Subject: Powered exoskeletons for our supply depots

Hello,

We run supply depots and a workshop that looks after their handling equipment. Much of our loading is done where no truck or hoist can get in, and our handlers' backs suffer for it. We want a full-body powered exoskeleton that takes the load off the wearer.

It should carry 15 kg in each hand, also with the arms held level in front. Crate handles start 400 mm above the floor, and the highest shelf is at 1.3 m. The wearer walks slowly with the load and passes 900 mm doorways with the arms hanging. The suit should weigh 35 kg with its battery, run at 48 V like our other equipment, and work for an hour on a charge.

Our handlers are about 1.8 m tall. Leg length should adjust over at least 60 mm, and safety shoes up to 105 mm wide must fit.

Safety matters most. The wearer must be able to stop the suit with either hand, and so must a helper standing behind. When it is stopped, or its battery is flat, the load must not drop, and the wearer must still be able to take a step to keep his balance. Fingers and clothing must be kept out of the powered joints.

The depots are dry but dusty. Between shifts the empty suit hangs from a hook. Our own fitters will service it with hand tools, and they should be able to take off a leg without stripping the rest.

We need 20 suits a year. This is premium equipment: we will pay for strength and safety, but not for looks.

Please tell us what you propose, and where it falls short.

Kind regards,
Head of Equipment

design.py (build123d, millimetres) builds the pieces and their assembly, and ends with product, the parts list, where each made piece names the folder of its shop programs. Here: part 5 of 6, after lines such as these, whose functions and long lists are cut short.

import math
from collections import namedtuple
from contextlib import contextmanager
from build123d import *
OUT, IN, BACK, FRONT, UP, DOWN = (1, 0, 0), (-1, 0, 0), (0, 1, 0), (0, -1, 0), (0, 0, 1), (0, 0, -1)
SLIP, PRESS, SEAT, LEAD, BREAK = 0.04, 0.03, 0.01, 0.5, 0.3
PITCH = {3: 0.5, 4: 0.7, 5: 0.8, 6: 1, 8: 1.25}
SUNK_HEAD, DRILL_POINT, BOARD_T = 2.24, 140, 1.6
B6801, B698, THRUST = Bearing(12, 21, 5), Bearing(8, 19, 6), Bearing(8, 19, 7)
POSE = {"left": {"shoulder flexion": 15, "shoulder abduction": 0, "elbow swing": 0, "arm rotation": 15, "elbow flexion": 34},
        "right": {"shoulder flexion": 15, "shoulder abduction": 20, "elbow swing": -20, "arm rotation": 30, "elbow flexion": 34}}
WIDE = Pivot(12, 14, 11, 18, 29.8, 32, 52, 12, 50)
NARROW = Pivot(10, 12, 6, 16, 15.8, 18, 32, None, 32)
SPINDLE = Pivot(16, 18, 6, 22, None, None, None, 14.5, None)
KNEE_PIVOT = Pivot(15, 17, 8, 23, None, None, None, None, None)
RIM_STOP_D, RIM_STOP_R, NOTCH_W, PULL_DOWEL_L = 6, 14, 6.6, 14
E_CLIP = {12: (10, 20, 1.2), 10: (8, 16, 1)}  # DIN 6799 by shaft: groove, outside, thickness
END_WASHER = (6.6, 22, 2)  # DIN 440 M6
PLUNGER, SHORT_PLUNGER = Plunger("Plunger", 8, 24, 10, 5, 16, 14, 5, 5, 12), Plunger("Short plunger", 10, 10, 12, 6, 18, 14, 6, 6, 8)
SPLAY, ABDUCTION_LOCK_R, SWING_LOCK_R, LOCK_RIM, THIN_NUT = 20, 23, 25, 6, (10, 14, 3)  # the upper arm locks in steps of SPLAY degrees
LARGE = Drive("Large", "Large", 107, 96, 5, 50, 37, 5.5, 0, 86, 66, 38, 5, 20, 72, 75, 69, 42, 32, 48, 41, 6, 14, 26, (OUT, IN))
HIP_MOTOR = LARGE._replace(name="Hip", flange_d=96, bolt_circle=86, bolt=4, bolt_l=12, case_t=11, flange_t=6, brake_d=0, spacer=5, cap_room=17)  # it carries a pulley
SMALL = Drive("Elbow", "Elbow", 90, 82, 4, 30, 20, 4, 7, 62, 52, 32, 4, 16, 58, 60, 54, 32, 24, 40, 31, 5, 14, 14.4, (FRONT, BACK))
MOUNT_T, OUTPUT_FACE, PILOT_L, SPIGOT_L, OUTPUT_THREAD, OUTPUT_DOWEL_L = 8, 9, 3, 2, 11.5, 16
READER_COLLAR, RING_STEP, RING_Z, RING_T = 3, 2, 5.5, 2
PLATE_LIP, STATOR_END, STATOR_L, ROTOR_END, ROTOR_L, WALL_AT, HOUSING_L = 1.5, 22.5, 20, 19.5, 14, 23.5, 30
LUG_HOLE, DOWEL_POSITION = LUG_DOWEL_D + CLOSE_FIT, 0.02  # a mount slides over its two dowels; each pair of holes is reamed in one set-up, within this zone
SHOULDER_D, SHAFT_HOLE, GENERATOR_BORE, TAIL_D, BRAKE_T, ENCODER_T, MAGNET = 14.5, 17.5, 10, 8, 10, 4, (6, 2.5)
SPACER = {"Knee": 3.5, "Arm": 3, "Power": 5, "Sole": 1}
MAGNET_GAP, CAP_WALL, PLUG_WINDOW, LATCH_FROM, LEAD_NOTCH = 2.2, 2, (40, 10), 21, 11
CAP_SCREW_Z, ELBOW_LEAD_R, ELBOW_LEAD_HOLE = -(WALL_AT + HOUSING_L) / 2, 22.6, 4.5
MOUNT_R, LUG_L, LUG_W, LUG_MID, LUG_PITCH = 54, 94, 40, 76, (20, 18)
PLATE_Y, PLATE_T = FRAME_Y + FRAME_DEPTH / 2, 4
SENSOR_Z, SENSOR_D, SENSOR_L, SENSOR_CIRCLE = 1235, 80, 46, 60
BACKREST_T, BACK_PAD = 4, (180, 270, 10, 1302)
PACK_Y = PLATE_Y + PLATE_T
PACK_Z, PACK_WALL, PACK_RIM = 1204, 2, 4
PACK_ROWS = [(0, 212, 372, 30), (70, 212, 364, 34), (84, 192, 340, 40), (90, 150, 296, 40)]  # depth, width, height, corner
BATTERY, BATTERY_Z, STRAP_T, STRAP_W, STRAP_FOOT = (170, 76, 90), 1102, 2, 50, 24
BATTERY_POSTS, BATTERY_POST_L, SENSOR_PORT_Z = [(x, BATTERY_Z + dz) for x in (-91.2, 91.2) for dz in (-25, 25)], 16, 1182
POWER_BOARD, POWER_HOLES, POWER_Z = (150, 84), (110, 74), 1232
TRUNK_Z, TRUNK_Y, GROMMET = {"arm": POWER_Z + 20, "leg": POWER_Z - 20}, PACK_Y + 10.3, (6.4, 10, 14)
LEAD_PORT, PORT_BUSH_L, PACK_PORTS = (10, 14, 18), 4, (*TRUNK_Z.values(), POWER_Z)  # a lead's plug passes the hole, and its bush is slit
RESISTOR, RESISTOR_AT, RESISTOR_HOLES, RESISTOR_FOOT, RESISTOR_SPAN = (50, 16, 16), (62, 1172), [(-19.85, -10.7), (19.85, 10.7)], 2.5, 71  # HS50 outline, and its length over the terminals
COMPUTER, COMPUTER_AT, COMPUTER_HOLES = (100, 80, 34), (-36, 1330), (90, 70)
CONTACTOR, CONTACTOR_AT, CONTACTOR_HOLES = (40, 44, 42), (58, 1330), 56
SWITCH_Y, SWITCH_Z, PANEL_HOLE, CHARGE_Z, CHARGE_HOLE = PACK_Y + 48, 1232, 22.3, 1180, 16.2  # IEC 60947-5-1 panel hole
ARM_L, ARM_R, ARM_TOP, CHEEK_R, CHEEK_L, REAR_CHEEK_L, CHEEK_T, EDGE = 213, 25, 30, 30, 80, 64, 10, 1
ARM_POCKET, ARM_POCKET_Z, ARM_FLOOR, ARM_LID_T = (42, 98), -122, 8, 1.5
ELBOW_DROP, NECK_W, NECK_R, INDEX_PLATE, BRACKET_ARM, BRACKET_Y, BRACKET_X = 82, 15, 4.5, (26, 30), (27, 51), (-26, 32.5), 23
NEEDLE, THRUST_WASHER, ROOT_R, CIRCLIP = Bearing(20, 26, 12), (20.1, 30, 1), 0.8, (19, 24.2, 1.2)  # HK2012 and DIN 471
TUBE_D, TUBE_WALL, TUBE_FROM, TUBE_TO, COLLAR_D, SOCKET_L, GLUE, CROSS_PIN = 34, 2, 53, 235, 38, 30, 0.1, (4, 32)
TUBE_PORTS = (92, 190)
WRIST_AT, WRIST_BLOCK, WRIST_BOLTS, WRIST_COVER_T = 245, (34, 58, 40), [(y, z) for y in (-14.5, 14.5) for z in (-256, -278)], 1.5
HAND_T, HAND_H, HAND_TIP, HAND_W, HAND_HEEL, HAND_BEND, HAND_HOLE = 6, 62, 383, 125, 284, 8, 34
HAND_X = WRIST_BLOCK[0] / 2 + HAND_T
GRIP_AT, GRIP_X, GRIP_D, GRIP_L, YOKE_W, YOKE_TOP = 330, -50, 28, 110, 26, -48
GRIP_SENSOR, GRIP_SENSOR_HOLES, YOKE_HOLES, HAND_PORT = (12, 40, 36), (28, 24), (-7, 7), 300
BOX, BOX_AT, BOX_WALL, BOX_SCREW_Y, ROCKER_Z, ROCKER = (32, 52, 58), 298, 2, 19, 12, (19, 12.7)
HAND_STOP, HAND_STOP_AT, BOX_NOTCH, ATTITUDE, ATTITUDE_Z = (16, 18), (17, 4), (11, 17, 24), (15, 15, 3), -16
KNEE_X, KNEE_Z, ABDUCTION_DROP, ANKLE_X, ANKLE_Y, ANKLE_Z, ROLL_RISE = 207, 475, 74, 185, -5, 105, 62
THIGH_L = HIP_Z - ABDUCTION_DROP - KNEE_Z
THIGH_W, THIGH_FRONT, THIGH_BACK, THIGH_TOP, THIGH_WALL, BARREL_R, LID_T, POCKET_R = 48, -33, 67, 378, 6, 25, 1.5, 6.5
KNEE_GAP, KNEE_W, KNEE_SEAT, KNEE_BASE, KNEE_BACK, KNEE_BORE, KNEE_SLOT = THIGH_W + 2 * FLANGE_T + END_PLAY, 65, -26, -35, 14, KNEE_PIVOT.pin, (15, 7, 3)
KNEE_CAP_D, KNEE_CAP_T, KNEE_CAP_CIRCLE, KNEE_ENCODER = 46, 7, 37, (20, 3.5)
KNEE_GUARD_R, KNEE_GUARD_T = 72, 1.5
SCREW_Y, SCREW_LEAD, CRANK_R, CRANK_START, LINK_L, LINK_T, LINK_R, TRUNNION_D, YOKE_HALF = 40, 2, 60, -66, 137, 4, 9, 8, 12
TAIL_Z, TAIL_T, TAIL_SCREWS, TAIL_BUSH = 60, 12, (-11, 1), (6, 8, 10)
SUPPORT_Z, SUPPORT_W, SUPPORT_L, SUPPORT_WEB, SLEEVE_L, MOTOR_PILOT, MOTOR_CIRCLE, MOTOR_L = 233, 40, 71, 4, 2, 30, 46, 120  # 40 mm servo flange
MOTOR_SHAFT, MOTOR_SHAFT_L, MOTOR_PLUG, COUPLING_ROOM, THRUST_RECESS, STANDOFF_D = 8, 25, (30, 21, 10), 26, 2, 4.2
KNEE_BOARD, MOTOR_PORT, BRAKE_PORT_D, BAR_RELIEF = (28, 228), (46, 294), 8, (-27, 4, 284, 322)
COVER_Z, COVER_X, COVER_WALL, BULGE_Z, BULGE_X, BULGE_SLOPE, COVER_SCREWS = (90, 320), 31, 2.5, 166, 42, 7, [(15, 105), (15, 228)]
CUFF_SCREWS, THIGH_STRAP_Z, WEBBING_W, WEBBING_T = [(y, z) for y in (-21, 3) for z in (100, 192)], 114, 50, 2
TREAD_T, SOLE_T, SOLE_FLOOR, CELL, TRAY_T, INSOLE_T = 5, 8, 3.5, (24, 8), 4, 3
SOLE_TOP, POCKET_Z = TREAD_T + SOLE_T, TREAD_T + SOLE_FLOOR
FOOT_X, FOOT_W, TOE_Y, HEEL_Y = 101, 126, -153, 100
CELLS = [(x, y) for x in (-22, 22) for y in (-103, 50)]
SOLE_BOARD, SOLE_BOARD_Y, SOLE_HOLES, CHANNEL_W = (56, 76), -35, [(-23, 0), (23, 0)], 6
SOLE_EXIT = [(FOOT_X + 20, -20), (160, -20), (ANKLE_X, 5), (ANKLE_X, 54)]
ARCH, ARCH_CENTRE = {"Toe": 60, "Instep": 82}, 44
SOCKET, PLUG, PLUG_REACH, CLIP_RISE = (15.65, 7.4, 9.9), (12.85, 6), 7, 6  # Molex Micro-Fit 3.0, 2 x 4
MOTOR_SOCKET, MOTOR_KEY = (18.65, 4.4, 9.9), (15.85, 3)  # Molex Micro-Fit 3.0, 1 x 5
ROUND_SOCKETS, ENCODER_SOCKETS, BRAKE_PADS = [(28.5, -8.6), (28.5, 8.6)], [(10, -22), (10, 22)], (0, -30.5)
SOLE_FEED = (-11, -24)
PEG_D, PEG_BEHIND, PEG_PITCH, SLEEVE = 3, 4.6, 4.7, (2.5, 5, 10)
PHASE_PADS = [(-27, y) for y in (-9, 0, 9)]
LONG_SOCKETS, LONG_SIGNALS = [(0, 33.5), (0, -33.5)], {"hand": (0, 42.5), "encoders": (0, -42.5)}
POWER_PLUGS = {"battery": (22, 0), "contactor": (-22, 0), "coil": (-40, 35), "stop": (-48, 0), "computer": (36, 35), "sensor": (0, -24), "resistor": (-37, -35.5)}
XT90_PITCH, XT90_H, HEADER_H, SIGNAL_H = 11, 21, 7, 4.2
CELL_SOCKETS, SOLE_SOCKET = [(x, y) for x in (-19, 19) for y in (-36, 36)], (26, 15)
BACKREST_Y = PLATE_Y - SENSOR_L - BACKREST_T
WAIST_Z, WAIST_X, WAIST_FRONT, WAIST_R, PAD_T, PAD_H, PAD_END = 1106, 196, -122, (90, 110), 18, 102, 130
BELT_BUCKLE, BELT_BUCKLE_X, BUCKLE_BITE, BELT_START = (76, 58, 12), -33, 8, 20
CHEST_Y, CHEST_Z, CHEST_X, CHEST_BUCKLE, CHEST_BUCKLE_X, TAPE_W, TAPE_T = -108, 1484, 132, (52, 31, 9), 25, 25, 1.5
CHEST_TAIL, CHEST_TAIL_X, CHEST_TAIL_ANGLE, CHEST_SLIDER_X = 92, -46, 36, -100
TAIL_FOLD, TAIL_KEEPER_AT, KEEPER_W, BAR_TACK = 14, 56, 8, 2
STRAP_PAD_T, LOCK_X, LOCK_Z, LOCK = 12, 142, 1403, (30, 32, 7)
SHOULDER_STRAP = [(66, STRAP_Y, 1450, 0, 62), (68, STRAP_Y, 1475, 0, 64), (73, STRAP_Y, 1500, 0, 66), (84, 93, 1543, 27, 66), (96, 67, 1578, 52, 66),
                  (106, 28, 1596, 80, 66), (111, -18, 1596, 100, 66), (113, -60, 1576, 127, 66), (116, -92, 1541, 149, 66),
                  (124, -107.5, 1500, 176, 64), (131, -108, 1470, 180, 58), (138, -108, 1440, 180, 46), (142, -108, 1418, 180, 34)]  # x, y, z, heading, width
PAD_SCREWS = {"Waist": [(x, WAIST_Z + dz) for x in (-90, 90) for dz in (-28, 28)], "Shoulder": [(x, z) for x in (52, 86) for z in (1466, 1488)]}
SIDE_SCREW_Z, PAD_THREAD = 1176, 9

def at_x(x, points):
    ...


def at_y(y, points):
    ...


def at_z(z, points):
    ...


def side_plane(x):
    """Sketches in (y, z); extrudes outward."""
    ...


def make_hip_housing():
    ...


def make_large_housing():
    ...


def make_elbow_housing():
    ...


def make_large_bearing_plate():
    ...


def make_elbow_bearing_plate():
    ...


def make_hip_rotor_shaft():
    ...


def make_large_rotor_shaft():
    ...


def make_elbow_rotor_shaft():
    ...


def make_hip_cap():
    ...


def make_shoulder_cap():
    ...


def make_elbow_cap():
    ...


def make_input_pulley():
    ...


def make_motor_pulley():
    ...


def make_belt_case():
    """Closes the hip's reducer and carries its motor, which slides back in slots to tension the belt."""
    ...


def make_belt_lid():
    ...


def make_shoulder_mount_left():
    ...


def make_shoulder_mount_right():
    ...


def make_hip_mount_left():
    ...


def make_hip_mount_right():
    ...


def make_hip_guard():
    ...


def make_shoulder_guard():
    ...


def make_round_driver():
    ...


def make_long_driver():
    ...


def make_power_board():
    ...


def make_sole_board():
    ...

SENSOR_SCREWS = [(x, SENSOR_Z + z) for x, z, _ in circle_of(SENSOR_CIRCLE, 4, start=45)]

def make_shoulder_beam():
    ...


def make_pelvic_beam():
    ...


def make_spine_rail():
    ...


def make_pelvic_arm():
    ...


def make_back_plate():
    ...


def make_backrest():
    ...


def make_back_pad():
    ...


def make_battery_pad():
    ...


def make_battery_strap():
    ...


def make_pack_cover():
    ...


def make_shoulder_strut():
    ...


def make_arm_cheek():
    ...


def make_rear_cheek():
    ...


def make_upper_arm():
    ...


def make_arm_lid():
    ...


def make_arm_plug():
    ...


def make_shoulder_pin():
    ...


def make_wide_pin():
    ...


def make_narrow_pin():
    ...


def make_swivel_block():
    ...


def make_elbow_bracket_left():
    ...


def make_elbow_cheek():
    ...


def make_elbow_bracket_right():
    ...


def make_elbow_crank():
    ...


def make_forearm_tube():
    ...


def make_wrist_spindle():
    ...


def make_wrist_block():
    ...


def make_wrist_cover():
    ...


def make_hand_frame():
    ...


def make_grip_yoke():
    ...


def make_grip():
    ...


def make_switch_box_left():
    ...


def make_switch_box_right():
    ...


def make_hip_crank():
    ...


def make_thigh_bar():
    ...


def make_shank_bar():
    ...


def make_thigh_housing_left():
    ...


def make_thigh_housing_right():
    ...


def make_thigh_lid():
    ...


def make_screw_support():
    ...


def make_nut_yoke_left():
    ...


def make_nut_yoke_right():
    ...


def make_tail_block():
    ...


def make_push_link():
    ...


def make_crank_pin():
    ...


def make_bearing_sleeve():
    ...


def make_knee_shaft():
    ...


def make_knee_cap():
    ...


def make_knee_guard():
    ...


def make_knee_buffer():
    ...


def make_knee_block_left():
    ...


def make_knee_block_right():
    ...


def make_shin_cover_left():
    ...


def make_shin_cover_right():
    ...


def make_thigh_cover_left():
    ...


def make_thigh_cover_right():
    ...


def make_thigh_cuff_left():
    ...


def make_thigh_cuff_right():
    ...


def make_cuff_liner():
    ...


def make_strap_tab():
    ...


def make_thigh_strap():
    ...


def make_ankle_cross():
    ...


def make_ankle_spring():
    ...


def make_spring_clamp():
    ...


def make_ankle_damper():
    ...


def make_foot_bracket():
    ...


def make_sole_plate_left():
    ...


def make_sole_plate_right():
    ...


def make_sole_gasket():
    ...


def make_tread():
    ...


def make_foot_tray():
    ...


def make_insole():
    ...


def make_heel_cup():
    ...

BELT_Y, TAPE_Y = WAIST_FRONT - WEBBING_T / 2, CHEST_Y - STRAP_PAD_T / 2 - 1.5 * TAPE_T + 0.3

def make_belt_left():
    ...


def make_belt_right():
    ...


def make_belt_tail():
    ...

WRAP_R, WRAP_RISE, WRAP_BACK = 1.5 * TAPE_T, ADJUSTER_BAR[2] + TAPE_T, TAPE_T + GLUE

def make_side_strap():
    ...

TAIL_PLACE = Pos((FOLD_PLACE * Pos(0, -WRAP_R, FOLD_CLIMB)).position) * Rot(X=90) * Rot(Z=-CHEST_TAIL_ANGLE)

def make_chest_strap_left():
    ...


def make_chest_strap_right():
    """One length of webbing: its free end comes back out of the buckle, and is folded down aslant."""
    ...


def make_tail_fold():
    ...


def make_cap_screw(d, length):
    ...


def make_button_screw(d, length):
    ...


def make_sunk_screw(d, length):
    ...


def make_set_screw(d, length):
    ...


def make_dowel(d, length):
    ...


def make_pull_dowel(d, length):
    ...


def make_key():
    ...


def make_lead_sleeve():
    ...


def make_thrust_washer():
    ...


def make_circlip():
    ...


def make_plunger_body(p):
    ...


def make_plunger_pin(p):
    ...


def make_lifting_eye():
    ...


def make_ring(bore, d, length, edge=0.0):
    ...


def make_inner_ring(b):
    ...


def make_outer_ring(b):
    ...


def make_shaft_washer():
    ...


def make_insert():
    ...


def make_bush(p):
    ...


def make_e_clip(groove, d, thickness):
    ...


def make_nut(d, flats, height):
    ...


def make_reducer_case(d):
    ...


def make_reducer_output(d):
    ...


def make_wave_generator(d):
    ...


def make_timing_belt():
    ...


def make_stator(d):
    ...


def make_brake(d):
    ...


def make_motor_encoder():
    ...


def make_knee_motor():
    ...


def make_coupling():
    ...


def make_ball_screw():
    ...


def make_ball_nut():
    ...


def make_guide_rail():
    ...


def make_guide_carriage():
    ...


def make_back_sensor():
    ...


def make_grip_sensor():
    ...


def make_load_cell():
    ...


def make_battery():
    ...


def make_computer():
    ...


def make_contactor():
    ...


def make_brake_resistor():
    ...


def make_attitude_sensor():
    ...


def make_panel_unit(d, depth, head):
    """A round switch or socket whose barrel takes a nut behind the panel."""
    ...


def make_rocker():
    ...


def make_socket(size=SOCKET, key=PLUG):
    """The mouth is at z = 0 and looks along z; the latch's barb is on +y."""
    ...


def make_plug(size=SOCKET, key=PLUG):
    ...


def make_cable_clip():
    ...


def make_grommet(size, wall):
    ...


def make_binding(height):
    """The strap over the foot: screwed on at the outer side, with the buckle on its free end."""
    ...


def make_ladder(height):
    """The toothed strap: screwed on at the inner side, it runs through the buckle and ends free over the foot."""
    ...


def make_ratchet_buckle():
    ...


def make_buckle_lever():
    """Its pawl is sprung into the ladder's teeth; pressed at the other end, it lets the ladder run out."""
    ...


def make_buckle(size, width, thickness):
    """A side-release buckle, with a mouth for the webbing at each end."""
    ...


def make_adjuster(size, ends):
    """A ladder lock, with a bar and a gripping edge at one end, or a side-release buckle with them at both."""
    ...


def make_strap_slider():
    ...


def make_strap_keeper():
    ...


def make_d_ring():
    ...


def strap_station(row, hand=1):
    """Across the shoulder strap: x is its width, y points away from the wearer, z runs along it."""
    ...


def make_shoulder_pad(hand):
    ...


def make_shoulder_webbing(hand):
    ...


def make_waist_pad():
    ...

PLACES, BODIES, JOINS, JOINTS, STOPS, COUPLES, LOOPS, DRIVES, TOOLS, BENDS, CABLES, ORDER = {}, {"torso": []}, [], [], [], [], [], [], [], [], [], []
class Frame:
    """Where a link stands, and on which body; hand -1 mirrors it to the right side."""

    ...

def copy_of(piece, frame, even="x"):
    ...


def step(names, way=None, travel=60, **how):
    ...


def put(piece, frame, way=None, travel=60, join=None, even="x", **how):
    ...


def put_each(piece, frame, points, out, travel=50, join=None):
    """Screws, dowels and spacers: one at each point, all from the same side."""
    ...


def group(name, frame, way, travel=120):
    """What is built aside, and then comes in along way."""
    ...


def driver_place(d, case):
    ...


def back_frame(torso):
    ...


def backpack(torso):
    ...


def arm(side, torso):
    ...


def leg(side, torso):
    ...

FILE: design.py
def harness(torso):
    def upright(x, y, z):
        return torso * Pos(x, y, z) * Rot(X=90)

    waist, behind = torso * Pos(Z=WAIST_Z), BACKREST_Y + BACKREST_T
    with group("harness", torso, FRONT, 450):
        rest = put("Backrest", torso * Pos(Y=BACKREST_Y))
        step([*(copy_of(piece, waist) for piece in ("Waist pad", "Belt left", "Belt right")), copy_of("Belt buckle", upright(BELT_BUCKLE_X, BELT_Y, WAIST_Z)),
              copy_of("Belt tail", upright(0, WAIST_FRONT - WEBBING_T, WAIST_Z))], FRONT)
        put_each("Button screw M4x12", torso, at_y(behind, PAD_SCREWS["Waist"]), BACK)
        for side, hand in (("left", 1), ("right", -1)):
            webbing, lock = copy_of(f"Shoulder webbing {side}", torso), copy_of("Ladder lock", upright(hand * LOCK_X, CHEST_Y, LOCK_Z) * Rot(Z=90))
            step([copy_of(f"Shoulder pad {side}", torso), webbing, lock], FRONT)
            put_each("Button screw M4x12", torso, [(hand * x, behind, z) for x, z in PAD_SCREWS["Shoulder"]], BACK)
            put("D-ring", torso * strap_station(SHOULDER_STRAP[8], hand).location * Pos(Y=STRAP_PAD_T / 2 + TAPE_T - 0.4) * Rot(X=-90), UP, join=(webbing, "sew"))
            put("Side strap", torso * side_plane(hand * LOCK_X).location, join=(lock, "linked"), in_place="threaded")
            put_each("Large washer M4", torso, [(hand * LOCK_X, BACKREST_Y - TAPE_T, SIDE_SCREW_Z)], FRONT)
            put_each("Button screw M4x6", torso, [(hand * LOCK_X, BACKREST_Y - TAPE_T - 1, SIDE_SCREW_Z)], FRONT)
        with group("chest strap", torso, FRONT, 60):
            chest = torso * Pos(0, TAPE_Y, CHEST_Z)
            buckle = put("Chest buckle", upright(CHEST_BUCKLE_X, TAPE_Y - WRAP_RISE / 2, CHEST_Z))
            for side, loop in (("left", "sew"), ("right", "linked")):  # the left loop is sewn shut round its bar, the right one adjusts
                strap = put(f"Chest strap {side}", chest, join=(buckle, loop), in_place="threaded")
                JOINS.append([strap, f"Shoulder webbing {side}-1", "sew"])
            put("Strap slider", upright(CHEST_SLIDER_X, TAPE_Y, CHEST_Z), IN, join=(strap, "sew"))  # threaded on
            put("Strap keeper", chest * TAIL_PLACE * Pos(X=TAIL_KEEPER_AT), OUT, join=(strap, "sew"))
            put("Tail fold", chest * TAIL_PLACE * Pos(Z=TAPE_T), UP, join=(strap, "sew"))
    put_each("Sunk screw M4x12", torso, at_y(BACKREST_Y, SENSOR_SCREWS), FRONT)
    put("Back pad", upright(0, BACKREST_Y, BACK_PAD[3]), UP, 400, (rest, "glue"))


# ---------------------------------------------------------------- cables

TRUNK_D, MAIN_D, LEAD_D, CONTROL_D, SIGNAL_D, WIRE_D, BEND = 6, 5, 4, 3, 2.4, 1.6, 4
KNOB_ROOM, WRIST_LOOP, PALE = 24, 26, "grey plastic"
PHASE_COLOURS = ("yellow plastic", "green plastic", "blue plastic")


def cable(d, *runs, finish="black rubber", bend=BEND):
    """Each run is a frame and the corners of the cable's way on it; between two runs the cable hangs free."""
    through = []
    for frame, *corners in runs:
        points = [Vector(frame.point(tuple(c))) for c in corners]
        ways = [(b - a).normalized() for a, b in zip(points, points[1:])]
        stations = [(points[0], ways[0])]
        for p, a, b in zip(points[1:], ways, ways[1:]):
            half = math.radians(a.get_angle(b) / 2)
            reach, crown = bend * d * math.tan(half), bend * d * (1 / math.cos(half) - 1)
            stations += [(p - a * reach, a), (p + (b - a).normalized() * crown, (a + b).normalized()), (p + b * reach, b)]
        for p, way in [*stations, (points[-1], ways[-1])]:
            through.append([frame.body, [round(v, 2) for v in p], [round(v, 4) for v in way]])
    CABLES.append({"d": d, "finish": finish, "through": through})


def into(socket):
    return socket, (0, 0, PLUG_REACH + 6), (0, 0, PLUG_REACH)


def trunk_start(torso, limb, *onward):
    """From the power board's plug out through the cover's grommet."""
    return torso, (POWER_BOARD[0] / 2 + PLUG_REACH, TRUNK_Y, TRUNK_Z[limb]), (onward[0][0], TRUNK_Y, TRUNK_Z[limb]), *onward


def drive_leads(unit, d, case, clips):
    """Phases, brake and joint encoder of a shoulder or hip."""
    board, height, level = driver_place(d, case.rigid("y")), BOARD_T + SIGNAL_H / 2, BRAKE_T / 2 - d.spacer
    for pad, colour in zip(PHASE_PADS, PHASE_COLOURS):
        cable(WIRE_D, (board, (*pad, STATOR_END - HOUSING_L - d.spacer), (*pad, 0)), finish=colour)
    if d.brake_d:
        cable(WIRE_D, (board, (0, -d.brake_d / 2, level), (*BRAKE_PADS, level), (*BRAKE_PADS, 0)))
    (x, y), lane, rim, over = ENCODER_SOCKETS[0], 1.7 - PLUG_WINDOW[0] / 2, MOUNT_R + 11, height + 1
    if d is HIP_MOTOR:
        onward, arrival = (rim - 4, 26, MOUNT_T / 2 - 2), [(41, lane - 18, over), (44, lane, over)]
    else:
        onward, arrival = (rim, 0, -22), [(MOUNT_R + 3, lane, -12), (MOUNT_R + 3, lane, over)]
    cable(SIGNAL_D, (unit, (LARGE.pilot_d / 2 - 0.5, 0, MOUNT_T / 2), (rim, 0, MOUNT_T / 2), onward), *clips,
          (driver_place(d, case), *arrival, (x + 14, lane, over), (x + 4, y, over), (x, y, height)))


def arm_cables(torso, shoulder, clips, upper, elbow, forearm, hand):
    board = upper * Location(Plane((0, ARM_FLOOR + SPACER["Arm"] - WIDE.gap / 2, ARM_POCKET_Z), IN, BACK))
    plug, signal = BOARD_T + SOCKET[2] + PLUG_REACH, BOARD_T + SIGNAL_H
    (_, top), (_, low) = LONG_SOCKETS
    trunk_clip, stop_clip, lid_clip = clips
    cable(TRUNK_D, trunk_start(torso, "arm", (141, TRUNK_Y, 1370), (127, 214, 1440), (127, 214, 1470)), into(shoulder[1]))
    cable(TRUNK_D, (shoulder[0], (0, 0, PLUG_REACH), (0, 0, 75), (0, -100, 65)), trunk_clip,
          (board, (KNOB_ROOM, -ARM_POCKET_Z, 42), (KNOB_ROOM, top + 45, 44), (0, top, 46), (0, top, plug)))

    case, encoders = BRACKET_X + SMALL.case_t, LONG_SIGNALS["encoders"][1]
    rear, rim = case + HOUSING_L + BRAKE_T, SMALL.brake_d / 2 - 0.3
    reader = BRACKET_X - MOUNT_T / 2
    leads = [(LEAD_D, (-3, low, plug), 46, (case, 38, 54), (rear + 6, 41, 40), (rear + 6, ELBOW_LEAD_R, 0), (case + STATOR_END, ELBOW_LEAD_R, 0)),  # motor
             (SIGNAL_D, (4.5, low, plug), 50, (case, 42, 54), (rear - 2, 45, 40), (rear - 2, 42, -3.6), (rear - 2, rim, -3.6)),  # brake
             (SIGNAL_D, (-2, encoders, signal), 38, (case, 34, 54), (rear + 2, 31, 40), (rear + 2, 31, 3.6), (rear + 2, rim, 3.6)),  # motor encoder
             (SIGNAL_D, (2, encoders, signal), 41, (reader + 8, 56, 40), (reader, 56, 0), (reader, SMALL.pilot_d / 2 - 0.5, 0))]  # joint encoder
    for d, start, height, *way in leads:
        cable(d, (board, start, (*start[:2], height), (-KNOB_ROOM, start[1] - 12, height)), (elbow, *way), finish=PALE)

    (enter, leave), wall, box, y = TUBE_PORTS, (TUBE_D - TUBE_WALL) / 2, hand * Pos(HAND_X, 0, -BOX_AT), LONG_SIGNALS["hand"][1]
    terminal, notch = BOX[0] / 2 - 3.5, sum(BOX_NOTCH[1:]) / 2

    def to_box(x, lane, end):
        """Through the forearm tube, and once round the wrist, which gives it room to roll."""
        r, z = WRIST_LOOP, -leave - x
        return ((elbow, (x - 12, 56, 30), (x - 12, 54, 10)),
                (forearm, (x, wall + 16, 34 - enter), (x, wall + 4, 4 - enter), (x, 0, -enter - wall), (x, 0, wall - leave), (x, r, wall - leave - r), (-r, r - 8, z - 24), (-r, -r, z - 38), (0, -r, z - 38)),
                (box, (lane, -4, BOX_AT + z - 38), (lane, notch, BOX_AT + z - 42), (lane, notch, 8), end))

    cable(CONTROL_D, (board, (0, y, signal), (0, y, 28), (16, y - 9, 36), (KNOB_ROOM, low - 36, 36)), *to_box(-1.6, 5, (terminal - 1, -9, ROCKER_Z - 3)), finish=PALE)
    cable(CONTROL_D, (torso, (POWER_BOARD[0] / 2 - 1, TRUNK_Y - 1, POWER_Z), (152, TRUNK_Y, POWER_Z), (152, TRUNK_Y, 1370), (200, 214, 1490), (246, 200, 1500)),
          stop_clip, (upper, (KNOB_ROOM - 8, 38, 30), (KNOB_ROOM, 40, 0), (KNOB_ROOM, 38, -60)), lid_clip,
          (upper, (KNOB_ROOM, 25, 40 - ARM_L), (KNOB_ROOM, 27, 15 - ARM_L)), *to_box(1.6, 8.5, (*HAND_STOP_AT, 9.5)), finish=PALE)
    cable(WIRE_D, (box, *((BOX[0] / 2 + 3.5, y, z) for y, z in ((-9, ROCKER_Z - 2), (-5, 4), (-5, -4), (-9, 2 - ROCKER_Z)))))
    cable(WIRE_D, (box, (BOX[0] - BOX_WALL - ATTITUDE[2], HAND_STOP_AT[1], ATTITUDE_Z), (terminal, HAND_STOP_AT[1], ATTITUDE_Z), (terminal, -9, -ROCKER_Z)))
    sensor = WRIST_BLOCK[0] / 2 - GRIP_SENSOR[0] + 2
    cable(SIGNAL_D, (hand, (sensor, 0, GRIP_SENSOR[2] / 2 - GRIP_AT), (sensor, 0, -HAND_PORT), (HAND_X + terminal, 0, -HAND_PORT), (HAND_X + terminal, -9, -ROCKER_Z - BOX_AT)))

def leg_cables(torso, sockets, clips, hip, thigh, board, shank, foot):
    pelvic_clip, upper_clip, knee_clip, *shank_clips = clips
    (mouth, top), turned_over, cap = ROUND_SOCKETS[1], thigh.hand, KNEE_W / 2 + KNEE_GUARD_T + SLEEVE[1] / 2
    plug, level, signal = mouth + PLUG_REACH, BOARD_T + SOCKET[1] / 2, THIGH_W / 2 + LID_T + SPACER["Knee"] + BOARD_T + SIGNAL_H / 2
    cable(TRUNK_D, trunk_start(torso, "leg", (136, TRUNK_Y, 1150)), into(sockets[1]))
    slack = (hip, *at_x(36, [(40, -62), (-30, -66), (-30, -93)])), (thigh, (34, -4, THIGH_L - 50), (34, 68, THIGH_L - 52), (27, 74, THIGH_L - 72))  # a loop, which a squat draws out
    cable(TRUNK_D, (sockets[0], (0, 0, PLUG_REACH), (0, 0, 36), (-50, -16, 32)), pelvic_clip, *slack, upper_clip,
          (board, (plug + 34, top + 25, level), (plug + 34, top, level), (plug, top, level)))

    floor, run = foot * Pos(-ANKLE_X, -ANKLE_Y, -ANKLE_Z), POCKET_Z + 2.2
    sole = floor * Pos(FOOT_X, SOLE_BOARD_Y, POCKET_Z + SPACER["Sole"] + BOARD_T + SIGNAL_H / 2)
    feed, lane, over = (SOLE_FEED[0], turned_over * SOLE_FEED[1]), 1.7 - PLUG_WINDOW[0] / 2, BOARD_T + SIGNAL_H + CONTROL_D / 2
    cable(CONTROL_D, (board, *at_z(over, [feed, (12, lane), (plug + 24, lane), (plug + 24, lane - 20)])), knee_clip,
          (thigh, (cap + CONTROL_D, 72, 20), (cap + CONTROL_D, 70, 10)), (shank, (cap, 38, -58), (cap, 34, -66)), *shank_clips,
          (shank, *((ANKLE_X - KNEE_X, 66, ANKLE_Z - KNEE_Z + z) for z in (65, 55))),
          (floor, (*SOLE_EXIT[3], 30), (*SOLE_EXIT[3], run), *at_z(run, SOLE_EXIT[2:0:-1]), (FOOT_X + 44, SOLE_EXIT[0][1], run)), (sole, (SOLE_SOCKET[0] + 2, SOLE_SOCKET[1], 0), (*SOLE_SOCKET, 0)))
    for (x, y), socket in zip(CELLS, CELL_SOCKETS):
        way = math.copysign(1, y)
        cable(WIRE_D, (floor, (FOOT_X + x, y - way * CELL[0] / 2, run), (FOOT_X + x, SOLE_BOARD_Y + socket[1] + 14 * way, run)), (sole, (socket[0], socket[1] + way, 0), (*socket, 0)))

    for k, ((y, z), colour) in enumerate(zip(PHASE_PADS, PHASE_COLOURS)):
        y, z, x, exit_z = KNEE_BOARD[0] + y, KNEE_BOARD[1] + z, 7.5 + 2.5 * k, SUPPORT_Z + SUPPORT_L + MOTOR_PLUG[2] + 5
        cable(WIRE_D, (thigh, (x, SCREW_Y - MOTOR_PLUG[1], exit_z), (x, y, exit_z), (x, y, z), (THIGH_W / 2 + LID_T + SPACER["Knee"], y, z)), finish=colour)
    (y, low), (_, top) = ((KNEE_BOARD[0] + y, KNEE_BOARD[1] + z) for y, z in ENCODER_SOCKETS)
    inside, outside, end = THIGH_W / 2 - 2, THIGH_W / 2 + LID_T + 1.3, SUPPORT_Z + SUPPORT_L + MOTOR_L
    port_y, port_z = MOTOR_PORT
    cable(SIGNAL_D, (thigh, (15, SCREW_Y + 10, end - 3), (inside, SCREW_Y + 14, end - 10), (inside, SCREW_Y + 14, port_z + 30), (inside, port_y, port_z + 4),
                     (signal, port_y, port_z - 10), (signal, port_y + 3, top), (signal, y, top)))
    pad = KNEE_BOARD[0] + BRAKE_PADS[0], KNEE_BOARD[1] + turned_over * BRAKE_PADS[1]
    cable(WIRE_D, (thigh, (MOTOR_PLUG[0] / 2, 20, exit_z), (inside, 20, exit_z), (inside, *pad), (THIGH_W / 2 + LID_T + SPACER["Knee"], *pad)))
    cable(SIGNAL_D, (shank, (cap, KNEE_ENCODER[0] / 2, 0), (cap, KNEE_CAP_D / 2 + 14, 0)), (thigh, (cap, y + 24, 30), (cap, y + 20, 46)),
          (thigh, (outside, y + 14, COVER_Z[0] - 6), (outside, y + 14, BULGE_Z + 10), (signal, y + 14, BULGE_Z + 26), (signal, y + 14, low), (signal, y, low)))


def pack_cables(torso):
    """The leads to the cover's switches and socket each have a loop, so that the cover swings open to the wearer's right."""
    top, half = PACK_Y + SPACER["Power"] + BOARD_T, PACK_ROWS[0][1] / 2
    battery_top, switch, red, tight = BATTERY_Z + BATTERY[2] / 2, half - 36, "red plastic", 3.3

    def plug(name, height, shift=0):
        x, y = POWER_PLUGS[name]
        return shift - x, top + height, POWER_Z + y

    x, y, z = plug("battery", XT90_H, XT90_PITCH / 2)
    cable(MAIN_D, (torso, *at_y(SWITCH_Y, [(-53, battery_top), (-53, battery_top + 18), (4, battery_top + 18), (4, z - 32), (-34, z - 32), (-56, z - 6), (-switch, z - 6)])), finish=red, bend=tight)
    cable(MAIN_D, (torso, *at_y(SWITCH_Y, [(-switch, z + 6), (-53, z + 6), (-53, z + 54), (x, z + 54), (x, z)]), (x, y, z)), finish=red, bend=tight)
    x -= XT90_PITCH
    cable(MAIN_D, (torso, *at_y(SWITCH_Y + 8, [(-53, battery_top), (-53, battery_top + 20), (x, z - 35), (x, z)]), (x, y, z)), bend=tight)
    for way in (-1, 1):
        (x, y, z), stud = plug("contactor", XT90_H, way * XT90_PITCH / 2), CONTACTOR_AT[0] + 10 * way
        cable(MAIN_D, (torso, (x, y, z), (x, PACK_Y + 66, z), (stud, PACK_Y + 66, CONTACTOR_AT[1]), (stud, PACK_Y + CONTACTOR[2], CONTACTOR_AT[1])), finish=red, bend=tight)
    for name, d, end in (("coil", SIGNAL_D, CONTACTOR_AT[1] - CONTACTOR[1] / 2 + 1), ("computer", CONTROL_D, COMPUTER_AT[1] - COMPUTER[1] / 2 + 2)):
        x, y, z = plug(name, HEADER_H)
        cable(d, (torso, (x, y, z), (x, y + 14, z), (x, y + 14, end)))
    x, y, z = plug("stop", HEADER_H)
    cable(CONTROL_D, (torso, (x, y, z), (x, SWITCH_Y - 14, z), (x, SWITCH_Y - 14, z - 52), (x, SWITCH_Y + 16, z - 52), (x + 8, SWITCH_Y, z), (switch, SWITCH_Y, z)))
    for way in (-1, 1):  # soldered to the terminals and sleeved
        (x, y, z), end = plug("resistor", HEADER_H, 2 * way), (RESISTOR_AT[0] + way * (RESISTOR_SPAN / 2 - 2), RESISTOR_AT[1])
        cable(SIGNAL_D, (torso, (x, y, z), (x, y + 16, z), *at_y(y + 16, [end]), *at_y(PACK_Y + RESISTOR[2] / 2 + 1.25, [end])))
    x, y, z = plug("sensor", HEADER_H)
    cable(CONTROL_D, (torso, (x, y, z), (x, y + 14, z), (x, y + 14, SENSOR_PORT_Z), (x, PLATE_Y - 16, SENSOR_PORT_Z), (x, PLATE_Y - 16, SENSOR_Z - SENSOR_D / 2)))
    cable(LEAD_D, (torso, (18 - half, SWITCH_Y, CHARGE_Z), (-80, SWITCH_Y, CHARGE_Z),
                   *at_y(SWITCH_Y + 18, [(-52, CHARGE_Z + 30), (-12, CHARGE_Z + 30), (-12, CHARGE_Z - 2), (-46, battery_top + 14), (-46, battery_top)])))


def build():
    torso = Frame("torso")
    back_frame(torso)
    for limb in (leg, arm):
        for side, hand in (("left", 1), ("right", -1)):
            limb(side, Frame("torso", hand=hand))
    backpack(torso)
    pack_cables(torso)
    harness(torso)


def copies(piece, shape):
    return [place * shape for place in PLACES[piece]]


def made(folder, material, finish, **more):
    return {"folder": folder, "material": material, "finish": finish, **more}


def unit(name, finish, material, grams, **more):
    return {"bought": name, "finish": finish, "material": material, "grams": grams, **more}


def threads(points, out, d, depth, pitch=None, male=False):
    return [{"male": male, "d": d, "pitch": pitch or PITCH[d], "from": list(p), "to": list(Vector(p) - Vector(out) * depth)} for p in points]


def dowelled(points):
    return {"general": "ISO 2768-mK", "features": [{"at": list(p), "size": "H7", "position": DOWEL_POSITION} for p in points]}


def both(moves, seconds):
    return {"move": {f"{side} {joint}": angle for side in POSE for joint, angle in moves.items()}, "seconds": seconds}


def stride(side, hip, knee, ankle, seconds):
    return {"move": {f"{side} hip flexion": hip, f"{side} knee": knee, f"{side} ankle pitch": ankle}, "seconds": seconds}


AL_6061, AL_7075, AL_5052, STAINLESS = "aluminium 6061-T6", "aluminium 7075-T6", "aluminium 5052-H32", "stainless steel 303"
PIN_STEEL = "alloy steel 42CrMo4"  # quenched and tempered as sold
SILVER, BLACK, SILVER_PAINT, BLUE, SLATE, OLIVE = "aluminium", "black paint", "#c9c7c2 paint", "#1d4586 paint", "#3c5c7e paint", "#6b6c52 fabric"

if __name__ == "__main__":
    build()
    assembly = Compound(children=[
        *copies("Pelvic beam", make_pelvic_beam()),  # Pelvic beam
        *copies("Spine rail", make_spine_rail()),  # Spine rail
        *copies("Shoulder beam", make_shoulder_beam()),  # Shoulder beam
        *copies("Back plate", make_back_plate()),  # Back plate
        *copies("Pelvic arm", make_pelvic_arm()),  # Pelvic arm
        *copies("Hip mount left", make_hip_mount_left()),  # Hip mount left
        *copies("Hip mount right", make_hip_mount_right()),  # Hip mount right
        *copies("Shoulder mount left", make_shoulder_mount_left()),  # Shoulder mount left
        *copies("Shoulder mount right", make_shoulder_mount_right()),  # Shoulder mount right
        *copies("Large housing", make_large_housing()),  # Large housing
        *copies("Large rotor shaft", make_large_rotor_shaft()),  # Large rotor shaft
        *copies("Large bearing plate", make_large_bearing_plate()),  # Large bearing plate
        *copies("Round driver", make_round_driver()),  # Round driver
        *copies("Hip housing", make_hip_housing()),  # Hip housing
        *copies("Hip rotor shaft", make_hip_rotor_shaft()),  # Hip rotor shaft
        *copies("Motor pulley", make_motor_pulley()),  # Motor pulley
        *copies("Input pulley", make_input_pulley()),  # Input pulley
        *copies("Belt case", make_belt_case()),  # Belt case
        *copies("Belt lid", make_belt_lid()),  # Belt lid
        *copies("Hip cap", make_hip_cap()),  # Hip cap
        *copies("Hip crank", make_hip_crank()),  # Hip crank
        *copies("Hip guard", make_hip_guard()),  # Hip guard
        *copies("Wide pin", make_wide_pin()),  # Wide pin
        *copies("Thigh housing left", make_thigh_housing_left()),  # Thigh housing left
        *copies("Screw support", make_screw_support()),  # Screw support
        *copies("Bearing sleeve", make_bearing_sleeve()),  # Bearing sleeve
        *copies("Nut yoke left", make_nut_yoke_left()),  # Nut yoke left
        *copies("Tail block", make_tail_block()),  # Tail block
        *copies("Push link", make_push_link()),  # Push link
        *copies("Thigh bar", make_thigh_bar()),  # Thigh bar
        *copies("Thigh lid", make_thigh_lid()),  # Thigh lid
        *copies("Knee block left", make_knee_block_left()),  # Knee block left
        *copies("Knee shaft", make_knee_shaft()),  # Knee shaft
        *copies("Knee cap", make_knee_cap()),  # Knee cap
        *copies("Knee guard", make_knee_guard()),  # Knee guard
        *copies("Knee buffer", make_knee_buffer()),  # Knee buffer
        *copies("Crank pin", make_crank_pin()),  # Crank pin
        *copies("Thigh cover left", make_thigh_cover_left()),  # Thigh cover left
        *copies("Thigh cuff left", make_thigh_cuff_left()),  # Thigh cuff left
        *copies("Cuff liner", make_cuff_liner()),  # Cuff liner
        *copies("Thigh strap", make_thigh_strap()),  # Thigh strap
        *copies("Strap tab", make_strap_tab()),  # Strap tab
        *copies("Shank bar", make_shank_bar()),  # Shank bar
        *copies("Shin cover left", make_shin_cover_left()),  # Shin cover left
        *copies("Ankle cross", make_ankle_cross()),  # Ankle cross
        *copies("Ankle damper", make_ankle_damper()),  # Ankle damper
        *copies("Sole plate left", make_sole_plate_left()),  # Sole plate left
        *copies("Tread", make_tread()),  # Tread
        *copies("Sole gasket", make_sole_gasket()),  # Sole gasket
        *copies("Sole board", make_sole_board()),  # Sole board
        *copies("Foot tray", make_foot_tray()),  # Foot tray
        *copies("Insole", make_insole()),  # Insole
        *copies("Heel cup", make_heel_cup()),  # Heel cup
        *copies("Foot bracket", make_foot_bracket()),  # Foot bracket
        *copies("Narrow pin", make_narrow_pin()),  # Narrow pin
        *copies("Ankle spring", make_ankle_spring()),  # Ankle spring
        *copies("Spring clamp", make_spring_clamp()),  # Spring clamp
        *copies("Thigh housing right", make_thigh_housing_right()),  # Thigh housing right
        *copies("Nut yoke right", make_nut_yoke_right()),  # Nut yoke right
        *copies("Knee block right", make_knee_block_right()),  # Knee block right
        *copies("Thigh cover right", make_thigh_cover_right()),  # Thigh cover right
        *copies("Thigh cuff right", make_thigh_cuff_right()),  # Thigh cuff right
        *copies("Shin cover right", make_shin_cover_right()),  # Shin cover right
        *copies("Sole plate right", make_sole_plate_right()),  # Sole plate right
        *copies("Shoulder cap", make_shoulder_cap()),  # Shoulder cap
        *copies("Shoulder strut", make_shoulder_strut()),  # Shoulder strut
        *copies("Shoulder guard", make_shoulder_guard()),  # Shoulder guard
        *copies("Upper arm", make_upper_arm()),  # Upper arm
        *copies("Arm plug", make_arm_plug()),  # Arm plug
        *copies("Long driver", make_long_driver()),  # Long driver
        *copies("Arm lid", make_arm_lid()),  # Arm lid
        *copies("Arm cheek", make_arm_cheek()),  # Arm cheek
        *copies("Rear cheek", make_rear_cheek()),  # Rear cheek
        *copies("Shoulder pin", make_shoulder_pin()),  # Shoulder pin
        *copies("Swivel block", make_swivel_block()),  # Swivel block
        *copies("Elbow bracket left", make_elbow_bracket_left()),  # Elbow bracket left
        *copies("Elbow bracket right", make_elbow_bracket_right()),  # Elbow bracket right
        *copies("Elbow housing", make_elbow_housing()),  # Elbow housing
        *copies("Elbow rotor shaft", make_elbow_rotor_shaft()),  # Elbow rotor shaft
        *copies("Elbow bearing plate", make_elbow_bearing_plate()),  # Elbow bearing plate
        *copies("Elbow cap", make_elbow_cap()),  # Elbow cap
        *copies("Elbow crank", make_elbow_crank()),  # Elbow crank
        *copies("Elbow cheek", make_elbow_cheek()),  # Elbow cheek
        *copies("Forearm tube", make_forearm_tube()),  # Forearm tube
        *copies("Wrist spindle", make_wrist_spindle()),  # Wrist spindle
        *copies("Wrist block", make_wrist_block()),  # Wrist block
        *copies("Wrist cover", make_wrist_cover()),  # Wrist cover
        *copies("Hand frame", make_hand_frame()),  # Hand frame
        *copies("Grip yoke", make_grip_yoke()),  # Grip yoke
        *copies("Grip", make_grip()),  # Grip
        *copies("Switch box left", make_switch_box_left()),  # Switch box left
        *copies("Switch box right", make_switch_box_right()),  # Switch box right
        *copies("Battery strap", make_battery_strap()),  # Battery strap
        *copies("Battery pad", make_battery_pad()),  # Battery pad
        *copies("Power board", make_power_board()),  # Power board
        *copies("Pack cover", make_pack_cover()),  # Pack cover
        *copies("Backrest", make_backrest()),  # Backrest
        *copies("Side strap", make_side_strap()),  # Side strap
        *copies("Chest strap left", make_chest_strap_left()),  # Chest strap left
        *copies("Chest strap right", make_chest_strap_right()),  # Chest strap right
        *copies("Tail fold", make_tail_fold()),  # Tail fold
        *copies("Back pad", make_back_pad()),  # Back pad
        *copies("Plate grommet", make_grommet(LEAD_PORT, PLATE_T)),  # Plate grommet
        *copies("Lifting eye", make_lifting_eye()),  # Lifting eye
        *copies("Back force sensor", make_back_sensor()),  # Back force sensor
        *copies("Bush 12", make_bush(WIDE)),  # Bush 12
        *copies("Lead sleeve", make_lead_sleeve()),  # Lead sleeve
        *copies("Bearing 6801 inner ring", make_inner_ring(B6801)),  # Bearing 6801 inner ring
        *copies("Bearing 6801 outer ring", make_outer_ring(B6801)),  # Bearing 6801 outer ring
        *copies("Large stator", make_stator(LARGE)),  # Large stator
        *copies("Large rotor", make_ring(LARGE.hub_d, LARGE.stator_bore - 1, ROTOR_L, BREAK)),  # Large rotor
        *copies("Large brake hub", make_ring(TAIL_D, 16, BRAKE_T - 2 * LEAD, BREAK)),  # Large brake hub
        *copies("Large brake", make_brake(LARGE)),  # Large brake
        *copies("Encoder magnet", make_dowel(*MAGNET)),  # Encoder magnet
        *copies("Key 3x3x8", make_key()),  # Key 3x3x8
        *copies("Timing belt", make_timing_belt()),  # Timing belt
        *copies("Hip reducer case", make_reducer_case(LARGE)),  # Hip reducer case
        *copies("Hip reducer output", make_reducer_output(LARGE)),  # Hip reducer output
        *copies("Hip wave generator", make_wave_generator(LARGE)),  # Hip wave generator
        *copies("Large encoder reader", make_ring(LARGE.output_d + READER_COLLAR + SLIP, LARGE.pilot_d - 1, RING_T)),  # Large encoder reader
        *copies("Large encoder ring", make_ring(LARGE.output_d - RING_STEP + SLIP, LARGE.pilot_d - 3, RING_T)),  # Large encoder ring
        *copies("Trunk socket", make_socket()),  # Trunk socket
        *copies("Trunk plug", make_plug()),  # Trunk plug
        *copies("E-clip 10", make_e_clip(*E_CLIP[12])),  # E-clip 10
        *copies("Guide rail", make_guide_rail()),  # Guide rail
        *copies("Guide carriage", make_guide_carriage()),  # Guide carriage
        *copies("Thrust bearing shaft washer", make_shaft_washer()),  # Thrust bearing shaft washer
        *copies("Thrust bearing housing washer", make_ring(8.3, THRUST.d, 3.4, BREAK)),  # Thrust bearing housing washer
        *copies("Bearing 698 inner ring", make_inner_ring(B698)),  # Bearing 698 inner ring
        *copies("Bearing 698 outer ring", make_outer_ring(B698)),  # Bearing 698 outer ring
        *copies("Ball screw", make_ball_screw()),  # Ball screw
        *copies("Ball nut", make_ball_nut()),  # Ball nut
        *copies("Lock nut", make_nut(8, 13, 4)),  # Lock nut
        *copies("Coupling", make_coupling()),  # Coupling
        *copies("Knee motor", make_knee_motor()),  # Knee motor
        *copies("Knee motor shaft", make_dowel(MOTOR_SHAFT, MOTOR_SHAFT_L + 30)),  # Knee motor shaft
        *copies("Tail bush", make_ring(TAIL_BUSH[0], TAIL_BUSH[1] + PRESS, TAIL_BUSH[2])),  # Tail bush
        *copies("Link bush", make_ring(TRUNNION_D, TRUNNION_D + 2 + PRESS, LINK_T)),  # Link bush
        *copies("Large washer M4", make_ring(4.3, 12, 1)),  # Large washer M4
        *copies("Standoff", make_ring(3, STANDOFF_D, LID_T + SPACER["Knee"])),  # Standoff
        *copies("Knee bush", make_bush(KNEE_PIVOT)),  # Knee bush
        *copies("Knee encoder", make_dowel(KNEE_ENCODER[0] - SLIP, KNEE_ENCODER[1])),  # Knee encoder
        *copies("Load cell", make_load_cell()),  # Load cell
        *copies("Toe strap", make_binding(ARCH["Toe"])),  # Toe strap
        *copies("Toe ladder", make_ladder(ARCH["Toe"])),  # Toe ladder
        *copies("Ratchet buckle", make_ratchet_buckle()),  # Ratchet buckle
        *copies("Buckle lever", make_buckle_lever()),  # Buckle lever
        *copies("Instep strap", make_binding(ARCH["Instep"])),  # Instep strap
        *copies("Instep ladder", make_ladder(ARCH["Instep"])),  # Instep ladder
        *copies("Insert M4", make_insert()),  # Insert M4
        *copies("Bush 10", make_bush(NARROW)),  # Bush 10
        *copies("E-clip 8", make_e_clip(*E_CLIP[10])),  # E-clip 8
        *copies("Cable clip", make_cable_clip()),  # Cable clip
        *copies("Shoulder reducer case", make_reducer_case(LARGE)),  # Shoulder reducer case
        *copies("Shoulder reducer output", make_reducer_output(LARGE)),  # Shoulder reducer output
        *copies("Shoulder wave generator", make_wave_generator(LARGE)),  # Shoulder wave generator
        *copies("Upright socket", make_socket()),  # Upright socket
        *copies("Motor socket", make_socket(MOTOR_SOCKET, MOTOR_KEY)),  # Motor socket
        *copies("Motor plug", make_plug(MOTOR_SOCKET, MOTOR_KEY)),  # Motor plug
        *copies("Bush 16", make_bush(SPINDLE)),  # Bush 16
        *copies("Needle bearing", make_ring(*NEEDLE, BREAK)),  # Needle bearing
        *copies("Thrust washer", make_thrust_washer()),  # Thrust washer
        *copies("Circlip 20", make_circlip()),  # Circlip 20
        *copies("Plunger body", make_plunger_body(PLUNGER)),  # Plunger body
        *copies("Plunger pin", make_plunger_pin(PLUNGER)),  # Plunger pin
        *copies("Short plunger body", make_plunger_body(SHORT_PLUNGER)),  # Short plunger body
        *copies("Short plunger pin", make_plunger_pin(SHORT_PLUNGER)),  # Short plunger pin
        *copies("Plunger nut", make_nut(*THIN_NUT)),  # Plunger nut
        *copies("Large washer M6", make_ring(*END_WASHER)),  # Large washer M6
        *copies("Elbow stator", make_stator(SMALL)),  # Elbow stator
        *copies("Elbow rotor", make_ring(SMALL.hub_d, SMALL.stator_bore - 1, ROTOR_L, BREAK)),  # Elbow rotor
        *copies("Elbow reducer case", make_reducer_case(SMALL)),  # Elbow reducer case
        *copies("Elbow reducer output", make_reducer_output(SMALL)),  # Elbow reducer output
        *copies("Elbow wave generator", make_wave_generator(SMALL)),  # Elbow wave generator
        *copies("Elbow encoder reader", make_ring(SMALL.output_d + READER_COLLAR + SLIP, SMALL.pilot_d - 1, RING_T)),  # Elbow encoder reader
        *copies("Elbow encoder ring", make_ring(SMALL.output_d - RING_STEP + SLIP, SMALL.pilot_d - 3, RING_T)),  # Elbow encoder ring
        *copies("Elbow brake hub", make_ring(TAIL_D, 16, BRAKE_T - 2 * LEAD, BREAK)),  # Elbow brake hub
        *copies("Elbow brake", make_brake(SMALL)),  # Elbow brake
        *copies("Motor encoder", make_motor_encoder()),  # Motor encoder
        *copies("Tube grommet", make_ring(LEAD_PORT[0], LEAD_PORT[1] - SLIP, -PORT_BUSH_L)),  # Tube grommet
        *copies("Hand grommet", make_ring(SLEEVE[0], LEAD_PORT[1] - SLIP, -HAND_T)),  # Hand grommet
        *copies("Grip sensor", make_grip_sensor()),  # Grip sensor
        *copies("Rocker switch", make_rocker()),  # Rocker switch
        *copies("Hand stop button", make_panel_unit(*HAND_STOP, [(14, 3), (14, 7), (24, 7), (24, 14, 3), (0, 14)])),  # Hand stop button
        *copies("Attitude sensor", make_attitude_sensor()),  # Attitude sensor
        *copies("Battery stop", make_ring(3.2, 12, BATTERY_POST_L)),  # Battery stop
        *copies("Battery", make_battery()),  # Battery
        *copies("Computer", make_computer()),  # Computer
        *copies("Contactor", make_contactor()),  # Contactor
        *copies("Brake resistor", make_brake_resistor()),  # Brake resistor
        *copies("Stop button", make_panel_unit(22, 36, [(18, 3), (18, 12), (40, 12), (40, 22, 5), (0, 22)])),  # Stop button
        *copies("Panel nut M22", make_nut(22, 27, 3)),  # Panel nut M22
        *copies("Main switch", make_panel_unit(22, 36, [(18, 3), (18, 14, 2), (0, 14)])),  # Main switch
        *copies("Charging socket", make_panel_unit(16, 18, [(15, 3), (15, 8), (12, 8), (12, 1), (0, 1)])),  # Charging socket
        *copies("Panel nut M16", make_nut(16, 19, 3)),  # Panel nut M16
        *copies("Grommet", make_grommet(GROMMET, PACK_WALL)),  # Grommet
        *copies("Waist pad", make_waist_pad()),  # Waist pad
        *copies("Belt left", make_belt_left()),  # Belt left
        *copies("Belt right", make_belt_right()),  # Belt right
        *copies("Belt buckle", make_buckle(BELT_BUCKLE, WEBBING_W, WEBBING_T)),  # Belt buckle
        *copies("Belt tail", make_belt_tail()),  # Belt tail
        *copies("Shoulder webbing left", make_shoulder_webbing(1)),  # Shoulder webbing left
        *copies("Ladder lock", make_adjuster(LOCK, [0])),  # Ladder lock
        *copies("Shoulder pad left", make_shoulder_pad(1)),  # Shoulder pad left
        *copies("D-ring", make_d_ring()),  # D-ring
        *copies("Shoulder webbing right", make_shoulder_webbing(-1)),  # Shoulder webbing right
        *copies("Shoulder pad right", make_shoulder_pad(-1)),  # Shoulder pad right
        *copies("Chest buckle", make_adjuster(CHEST_BUCKLE, [0, 180])),  # Chest buckle
        *copies("Strap slider", make_strap_slider()),  # Strap slider
        *copies("Strap keeper", make_strap_keeper()),  # Strap keeper
        *copies("Button screw M3x10", make_button_screw(3, 10)),  # Button screw M3x10
        *copies("Button screw M3x12", make_button_screw(3, 12)),  # Button screw M3x12
        *copies("Button screw M3x16", make_button_screw(3, 16)),  # Button screw M3x16
        *copies("Button screw M3x20", make_button_screw(3, 20)),  # Button screw M3x20
        *copies("Button screw M3x6", make_button_screw(3, 6)),  # Button screw M3x6
        *copies("Button screw M3x8", make_button_screw(3, 8)),  # Button screw M3x8
        *copies("Button screw M4x12", make_button_screw(4, 12)),  # Button screw M4x12
        *copies("Button screw M4x16", make_button_screw(4, 16)),  # Button screw M4x16
        *copies("Button screw M4x6", make_button_screw(4, 6)),  # Button screw M4x6
        *copies("Button screw M4x8", make_button_screw(4, 8)),  # Button screw M4x8
        *copies("Button screw M5x12", make_button_screw(5, 12)),  # Button screw M5x12
        *copies("Button screw M5x16", make_button_screw(5, 16)),  # Button screw M5x16
        *copies("Button screw M6x12", make_button_screw(6, 12)),  # Button screw M6x12
        *copies("Button screw M6x16", make_button_screw(6, 16)),  # Button screw M6x16
        *copies("Dowel 4x10", make_dowel(4 + SEAT, 10)),  # Dowel 4x10
        *copies("Dowel 4x14", make_pull_dowel(4 + SEAT, PULL_DOWEL_L)),  # Dowel 4x14
        *copies("Dowel 4x32", make_dowel(4 + SEAT, 32)),  # Dowel 4x32
        *copies("Dowel 5x16", make_dowel(5 + SEAT, 16)),  # Dowel 5x16
        *copies("Dowel 6x16", make_dowel(6 + SEAT, 16)),  # Dowel 6x16
        *copies("Dowel 6x32", make_dowel(6 + SEAT, 32)),  # Dowel 6x32
        *copies("Dowel 6x50", make_dowel(6 + SEAT, 50)),  # Dowel 6x50
        *copies("Dowel 8x20", make_dowel(8 + SEAT, 20)),  # Dowel 8x20
        *copies("Dowel 8x30", make_dowel(8 + SEAT, 30)),  # Dowel 8x30
        *copies("Screw M3x10", make_cap_screw(3, 10)),  # Screw M3x10
        *copies("Screw M3x12", make_cap_screw(3, 12)),  # Screw M3x12
        *copies("Screw M3x30", make_cap_screw(3, 30)),  # Screw M3x30
        *copies("Screw M3x8", make_cap_screw(3, 8)),  # Screw M3x8
        *copies("Screw M4x20", make_cap_screw(4, 20)),  # Screw M4x20
        *copies("Screw M4x25", make_cap_screw(4, 25)),  # Screw M4x25
        *copies("Screw M4x30", make_cap_screw(4, 30)),  # Screw M4x30
        *copies("Screw M5x16", make_cap_screw(5, 16)),  # Screw M5x16
        *copies("Screw M5x20", make_cap_screw(5, 20)),  # Screw M5x20
        *copies("Screw M5x30", make_cap_screw(5, 30)),  # Screw M5x30
        *copies("Screw M5x50", make_cap_screw(5, 50)),  # Screw M5x50
        *copies("Screw M6x20", make_cap_screw(6, 20)),  # Screw M6x20
        *copies("Screw M6x30", make_cap_screw(6, 30)),  # Screw M6x30
        *copies("Set screw M3x4", make_set_screw(3, 4)),  # Set screw M3x4
        *copies("Set screw M6x10", make_set_screw(6, 10)),  # Set screw M6x10
        *copies("Set screw M6x12", make_set_screw(6, 12)),  # Set screw M6x12
        *copies("Spacer 1", make_ring(3.2, 6, 1)),  # Spacer 1
        *copies("Spacer 14", make_ring(3.2, 6, 14)),  # Spacer 14
        *copies("Spacer 3", make_ring(3.2, 6, 3)),  # Spacer 3
        *copies("Spacer 5", make_ring(3.2, 6, 5)),  # Spacer 5
        *copies("Sunk screw M3x16", make_sunk_screw(3, 16)),  # Sunk screw M3x16
        *copies("Sunk screw M3x20", make_sunk_screw(3, 20)),  # Sunk screw M3x20
        *copies("Sunk screw M3x8", make_sunk_screw(3, 8)),  # Sunk screw M3x8
        *copies("Sunk screw M4x12", make_sunk_screw(4, 12)),  # Sunk screw M4x12
        *copies("Sunk screw M5x12", make_sunk_screw(5, 12)),  # Sunk screw M5x12
    ])

    product = {
        "name": "Full-body load-handling exoskeleton",
        "yearly": 20,
        "pieces": {
            "Pelvic beam": made("pelvic_beam", AL_7075, SILVER),
            "Spine rail": made("spine_rail", AL_6061, SILVER),
            "Shoulder beam": made("shoulder_beam", AL_6061, SILVER),
            "Back plate": made("back_plate", AL_6061, SILVER),
            "Pelvic arm": made("pelvic_arm", AL_7075, SILVER),
            "Hip mount left": made("hip_mount_left", AL_7075, SILVER),
            "Hip mount right": made("hip_mount_right", AL_7075, SILVER),
            "Shoulder mount left": made("shoulder_mount_left", AL_7075, SILVER),
            "Shoulder mount right": made("shoulder_mount_right", AL_7075, SILVER),
            "Large housing": made("large_housing", AL_6061, SILVER),
            "Large rotor shaft": made("large_rotor_shaft", AL_7075, SILVER),
            "Large bearing plate": made("large_bearing_plate", AL_6061, SILVER),
            "Round driver": made("round_driver", "FR4", "green plastic"),
            "Hip housing": made("hip_housing", AL_6061, SILVER),
            "Hip rotor shaft": made("hip_rotor_shaft", AL_7075, SILVER),
            "Motor pulley": made("motor_pulley", AL_7075, SILVER),
            "Input pulley": made("input_pulley", AL_7075, SILVER),
            "Belt case": made("belt_case", AL_6061, SILVER),
            "Belt lid": made("belt_lid", "PA12", BLUE),
            "Hip cap": made("hip_cap", "PA12", BLUE),
            "Hip crank": made("hip_crank", AL_7075, SILVER),
            "Hip guard": made("hip_guard", "PA12", SILVER_PAINT),
            "Wide pin": made("wide_pin", PIN_STEEL, "zinc steel"),
            "Thigh housing left": made("thigh_housing_left", AL_6061, SILVER),
            "Screw support": made("screw_support", AL_6061, SILVER),
            "Bearing sleeve": made("bearing_sleeve", STAINLESS, "stainless steel"),
            "Nut yoke left": made("nut_yoke_left", AL_7075, SILVER),
            "Tail block": made("tail_block", AL_6061, SILVER),
            "Push link": made("push_link", "stainless steel 304", "stainless steel"),
            "Thigh bar": made("thigh_bar", AL_7075, SILVER),

            "Thigh lid": made("thigh_lid", AL_6061, SILVER),
            "Knee block left": made("knee_block_left", AL_7075, SILVER),
            "Knee shaft": made("knee_shaft", STAINLESS, "stainless steel"),
            "Knee cap": made("knee_cap", AL_6061, SILVER),
            "Knee guard": made("knee_guard", AL_5052, SILVER),
            "Knee buffer": made("knee_buffer", "rubber", "black rubber"),
            "Crank pin": made("crank_pin", STAINLESS, "stainless steel"),
            "Thigh cover left": made("thigh_cover_left", "PA12", BLUE),
            "Thigh cuff left": made("thigh_cuff_left", "PA12", "white paint"),
            "Cuff liner": made("cuff_liner", "foam", "black foam"),
            "Thigh strap": made("thigh_strap", "fabric", "black fabric"),
            "Strap tab": made("strap_tab", "fabric", "black fabric"),
            "Shank bar": made("shank_bar", AL_7075, SILVER),
            "Shin cover left": made("shin_cover_left", "PA12", SLATE),
            "Ankle cross": made("ankle_cross", AL_7075, SILVER),
            "Ankle damper": made("ankle_damper", "rubber", "black rubber"),
            "Sole plate left": made("sole_plate_left", AL_6061, BLACK),
            "Tread": made("tread", "rubber", "black rubber"),
            "Sole gasket": made("sole_gasket", "foam", "black foam"),
            "Sole board": made("sole_board", "FR4", "green plastic"),
            "Foot tray": made("foot_tray", AL_5052, BLACK),
            "Insole": made("insole", "rubber", "black rubber"),
            "Heel cup": made("heel_cup", "PA12", "black plastic"),
            "Foot bracket": made("foot_bracket", AL_7075, SILVER),
            "Narrow pin": made("narrow_pin", PIN_STEEL, "zinc steel"),
            "Ankle spring": made("ankle_spring", "stainless spring steel 301", "stainless steel", flexible=True),
            "Spring clamp": made("spring_clamp", "stainless steel 304", "stainless steel"),
            "Thigh housing right": made("thigh_housing_right", AL_6061, SILVER),
            "Nut yoke right": made("nut_yoke_right", AL_7075, SILVER),
            "Knee block right": made("knee_block_right", AL_7075, SILVER),
            "Thigh cover right": made("thigh_cover_right", "PA12", BLUE),
            "Thigh cuff right": made("thigh_cuff_right", "PA12", "white paint"),
            "Shin cover right": made("shin_cover_right", "PA12", SLATE),
            "Sole plate right": made("sole_plate_right", AL_6061, BLACK),
            "Shoulder cap": made("shoulder_cap", "PA12", SILVER_PAINT),
            "Shoulder strut": made("shoulder_strut", AL_7075, SILVER),
            "Shoulder guard": made("shoulder_guard", "PA12", SILVER_PAINT),
            "Upper arm": made("upper_arm", AL_7075, SILVER),
            "Arm plug": made("arm_plug", AL_6061, SILVER),
            "Long driver": made("long_driver", "FR4", "green plastic"),
            "Arm lid": made("arm_lid", AL_5052, SILVER),
            "Arm cheek": made("arm_cheek", AL_7075, SILVER),
            "Rear cheek": made("rear_cheek", AL_7075, SILVER),
            "Shoulder pin": made("shoulder_pin", PIN_STEEL, "zinc steel"),
            "Swivel block": made("swivel_block", PIN_STEEL, "steel"),
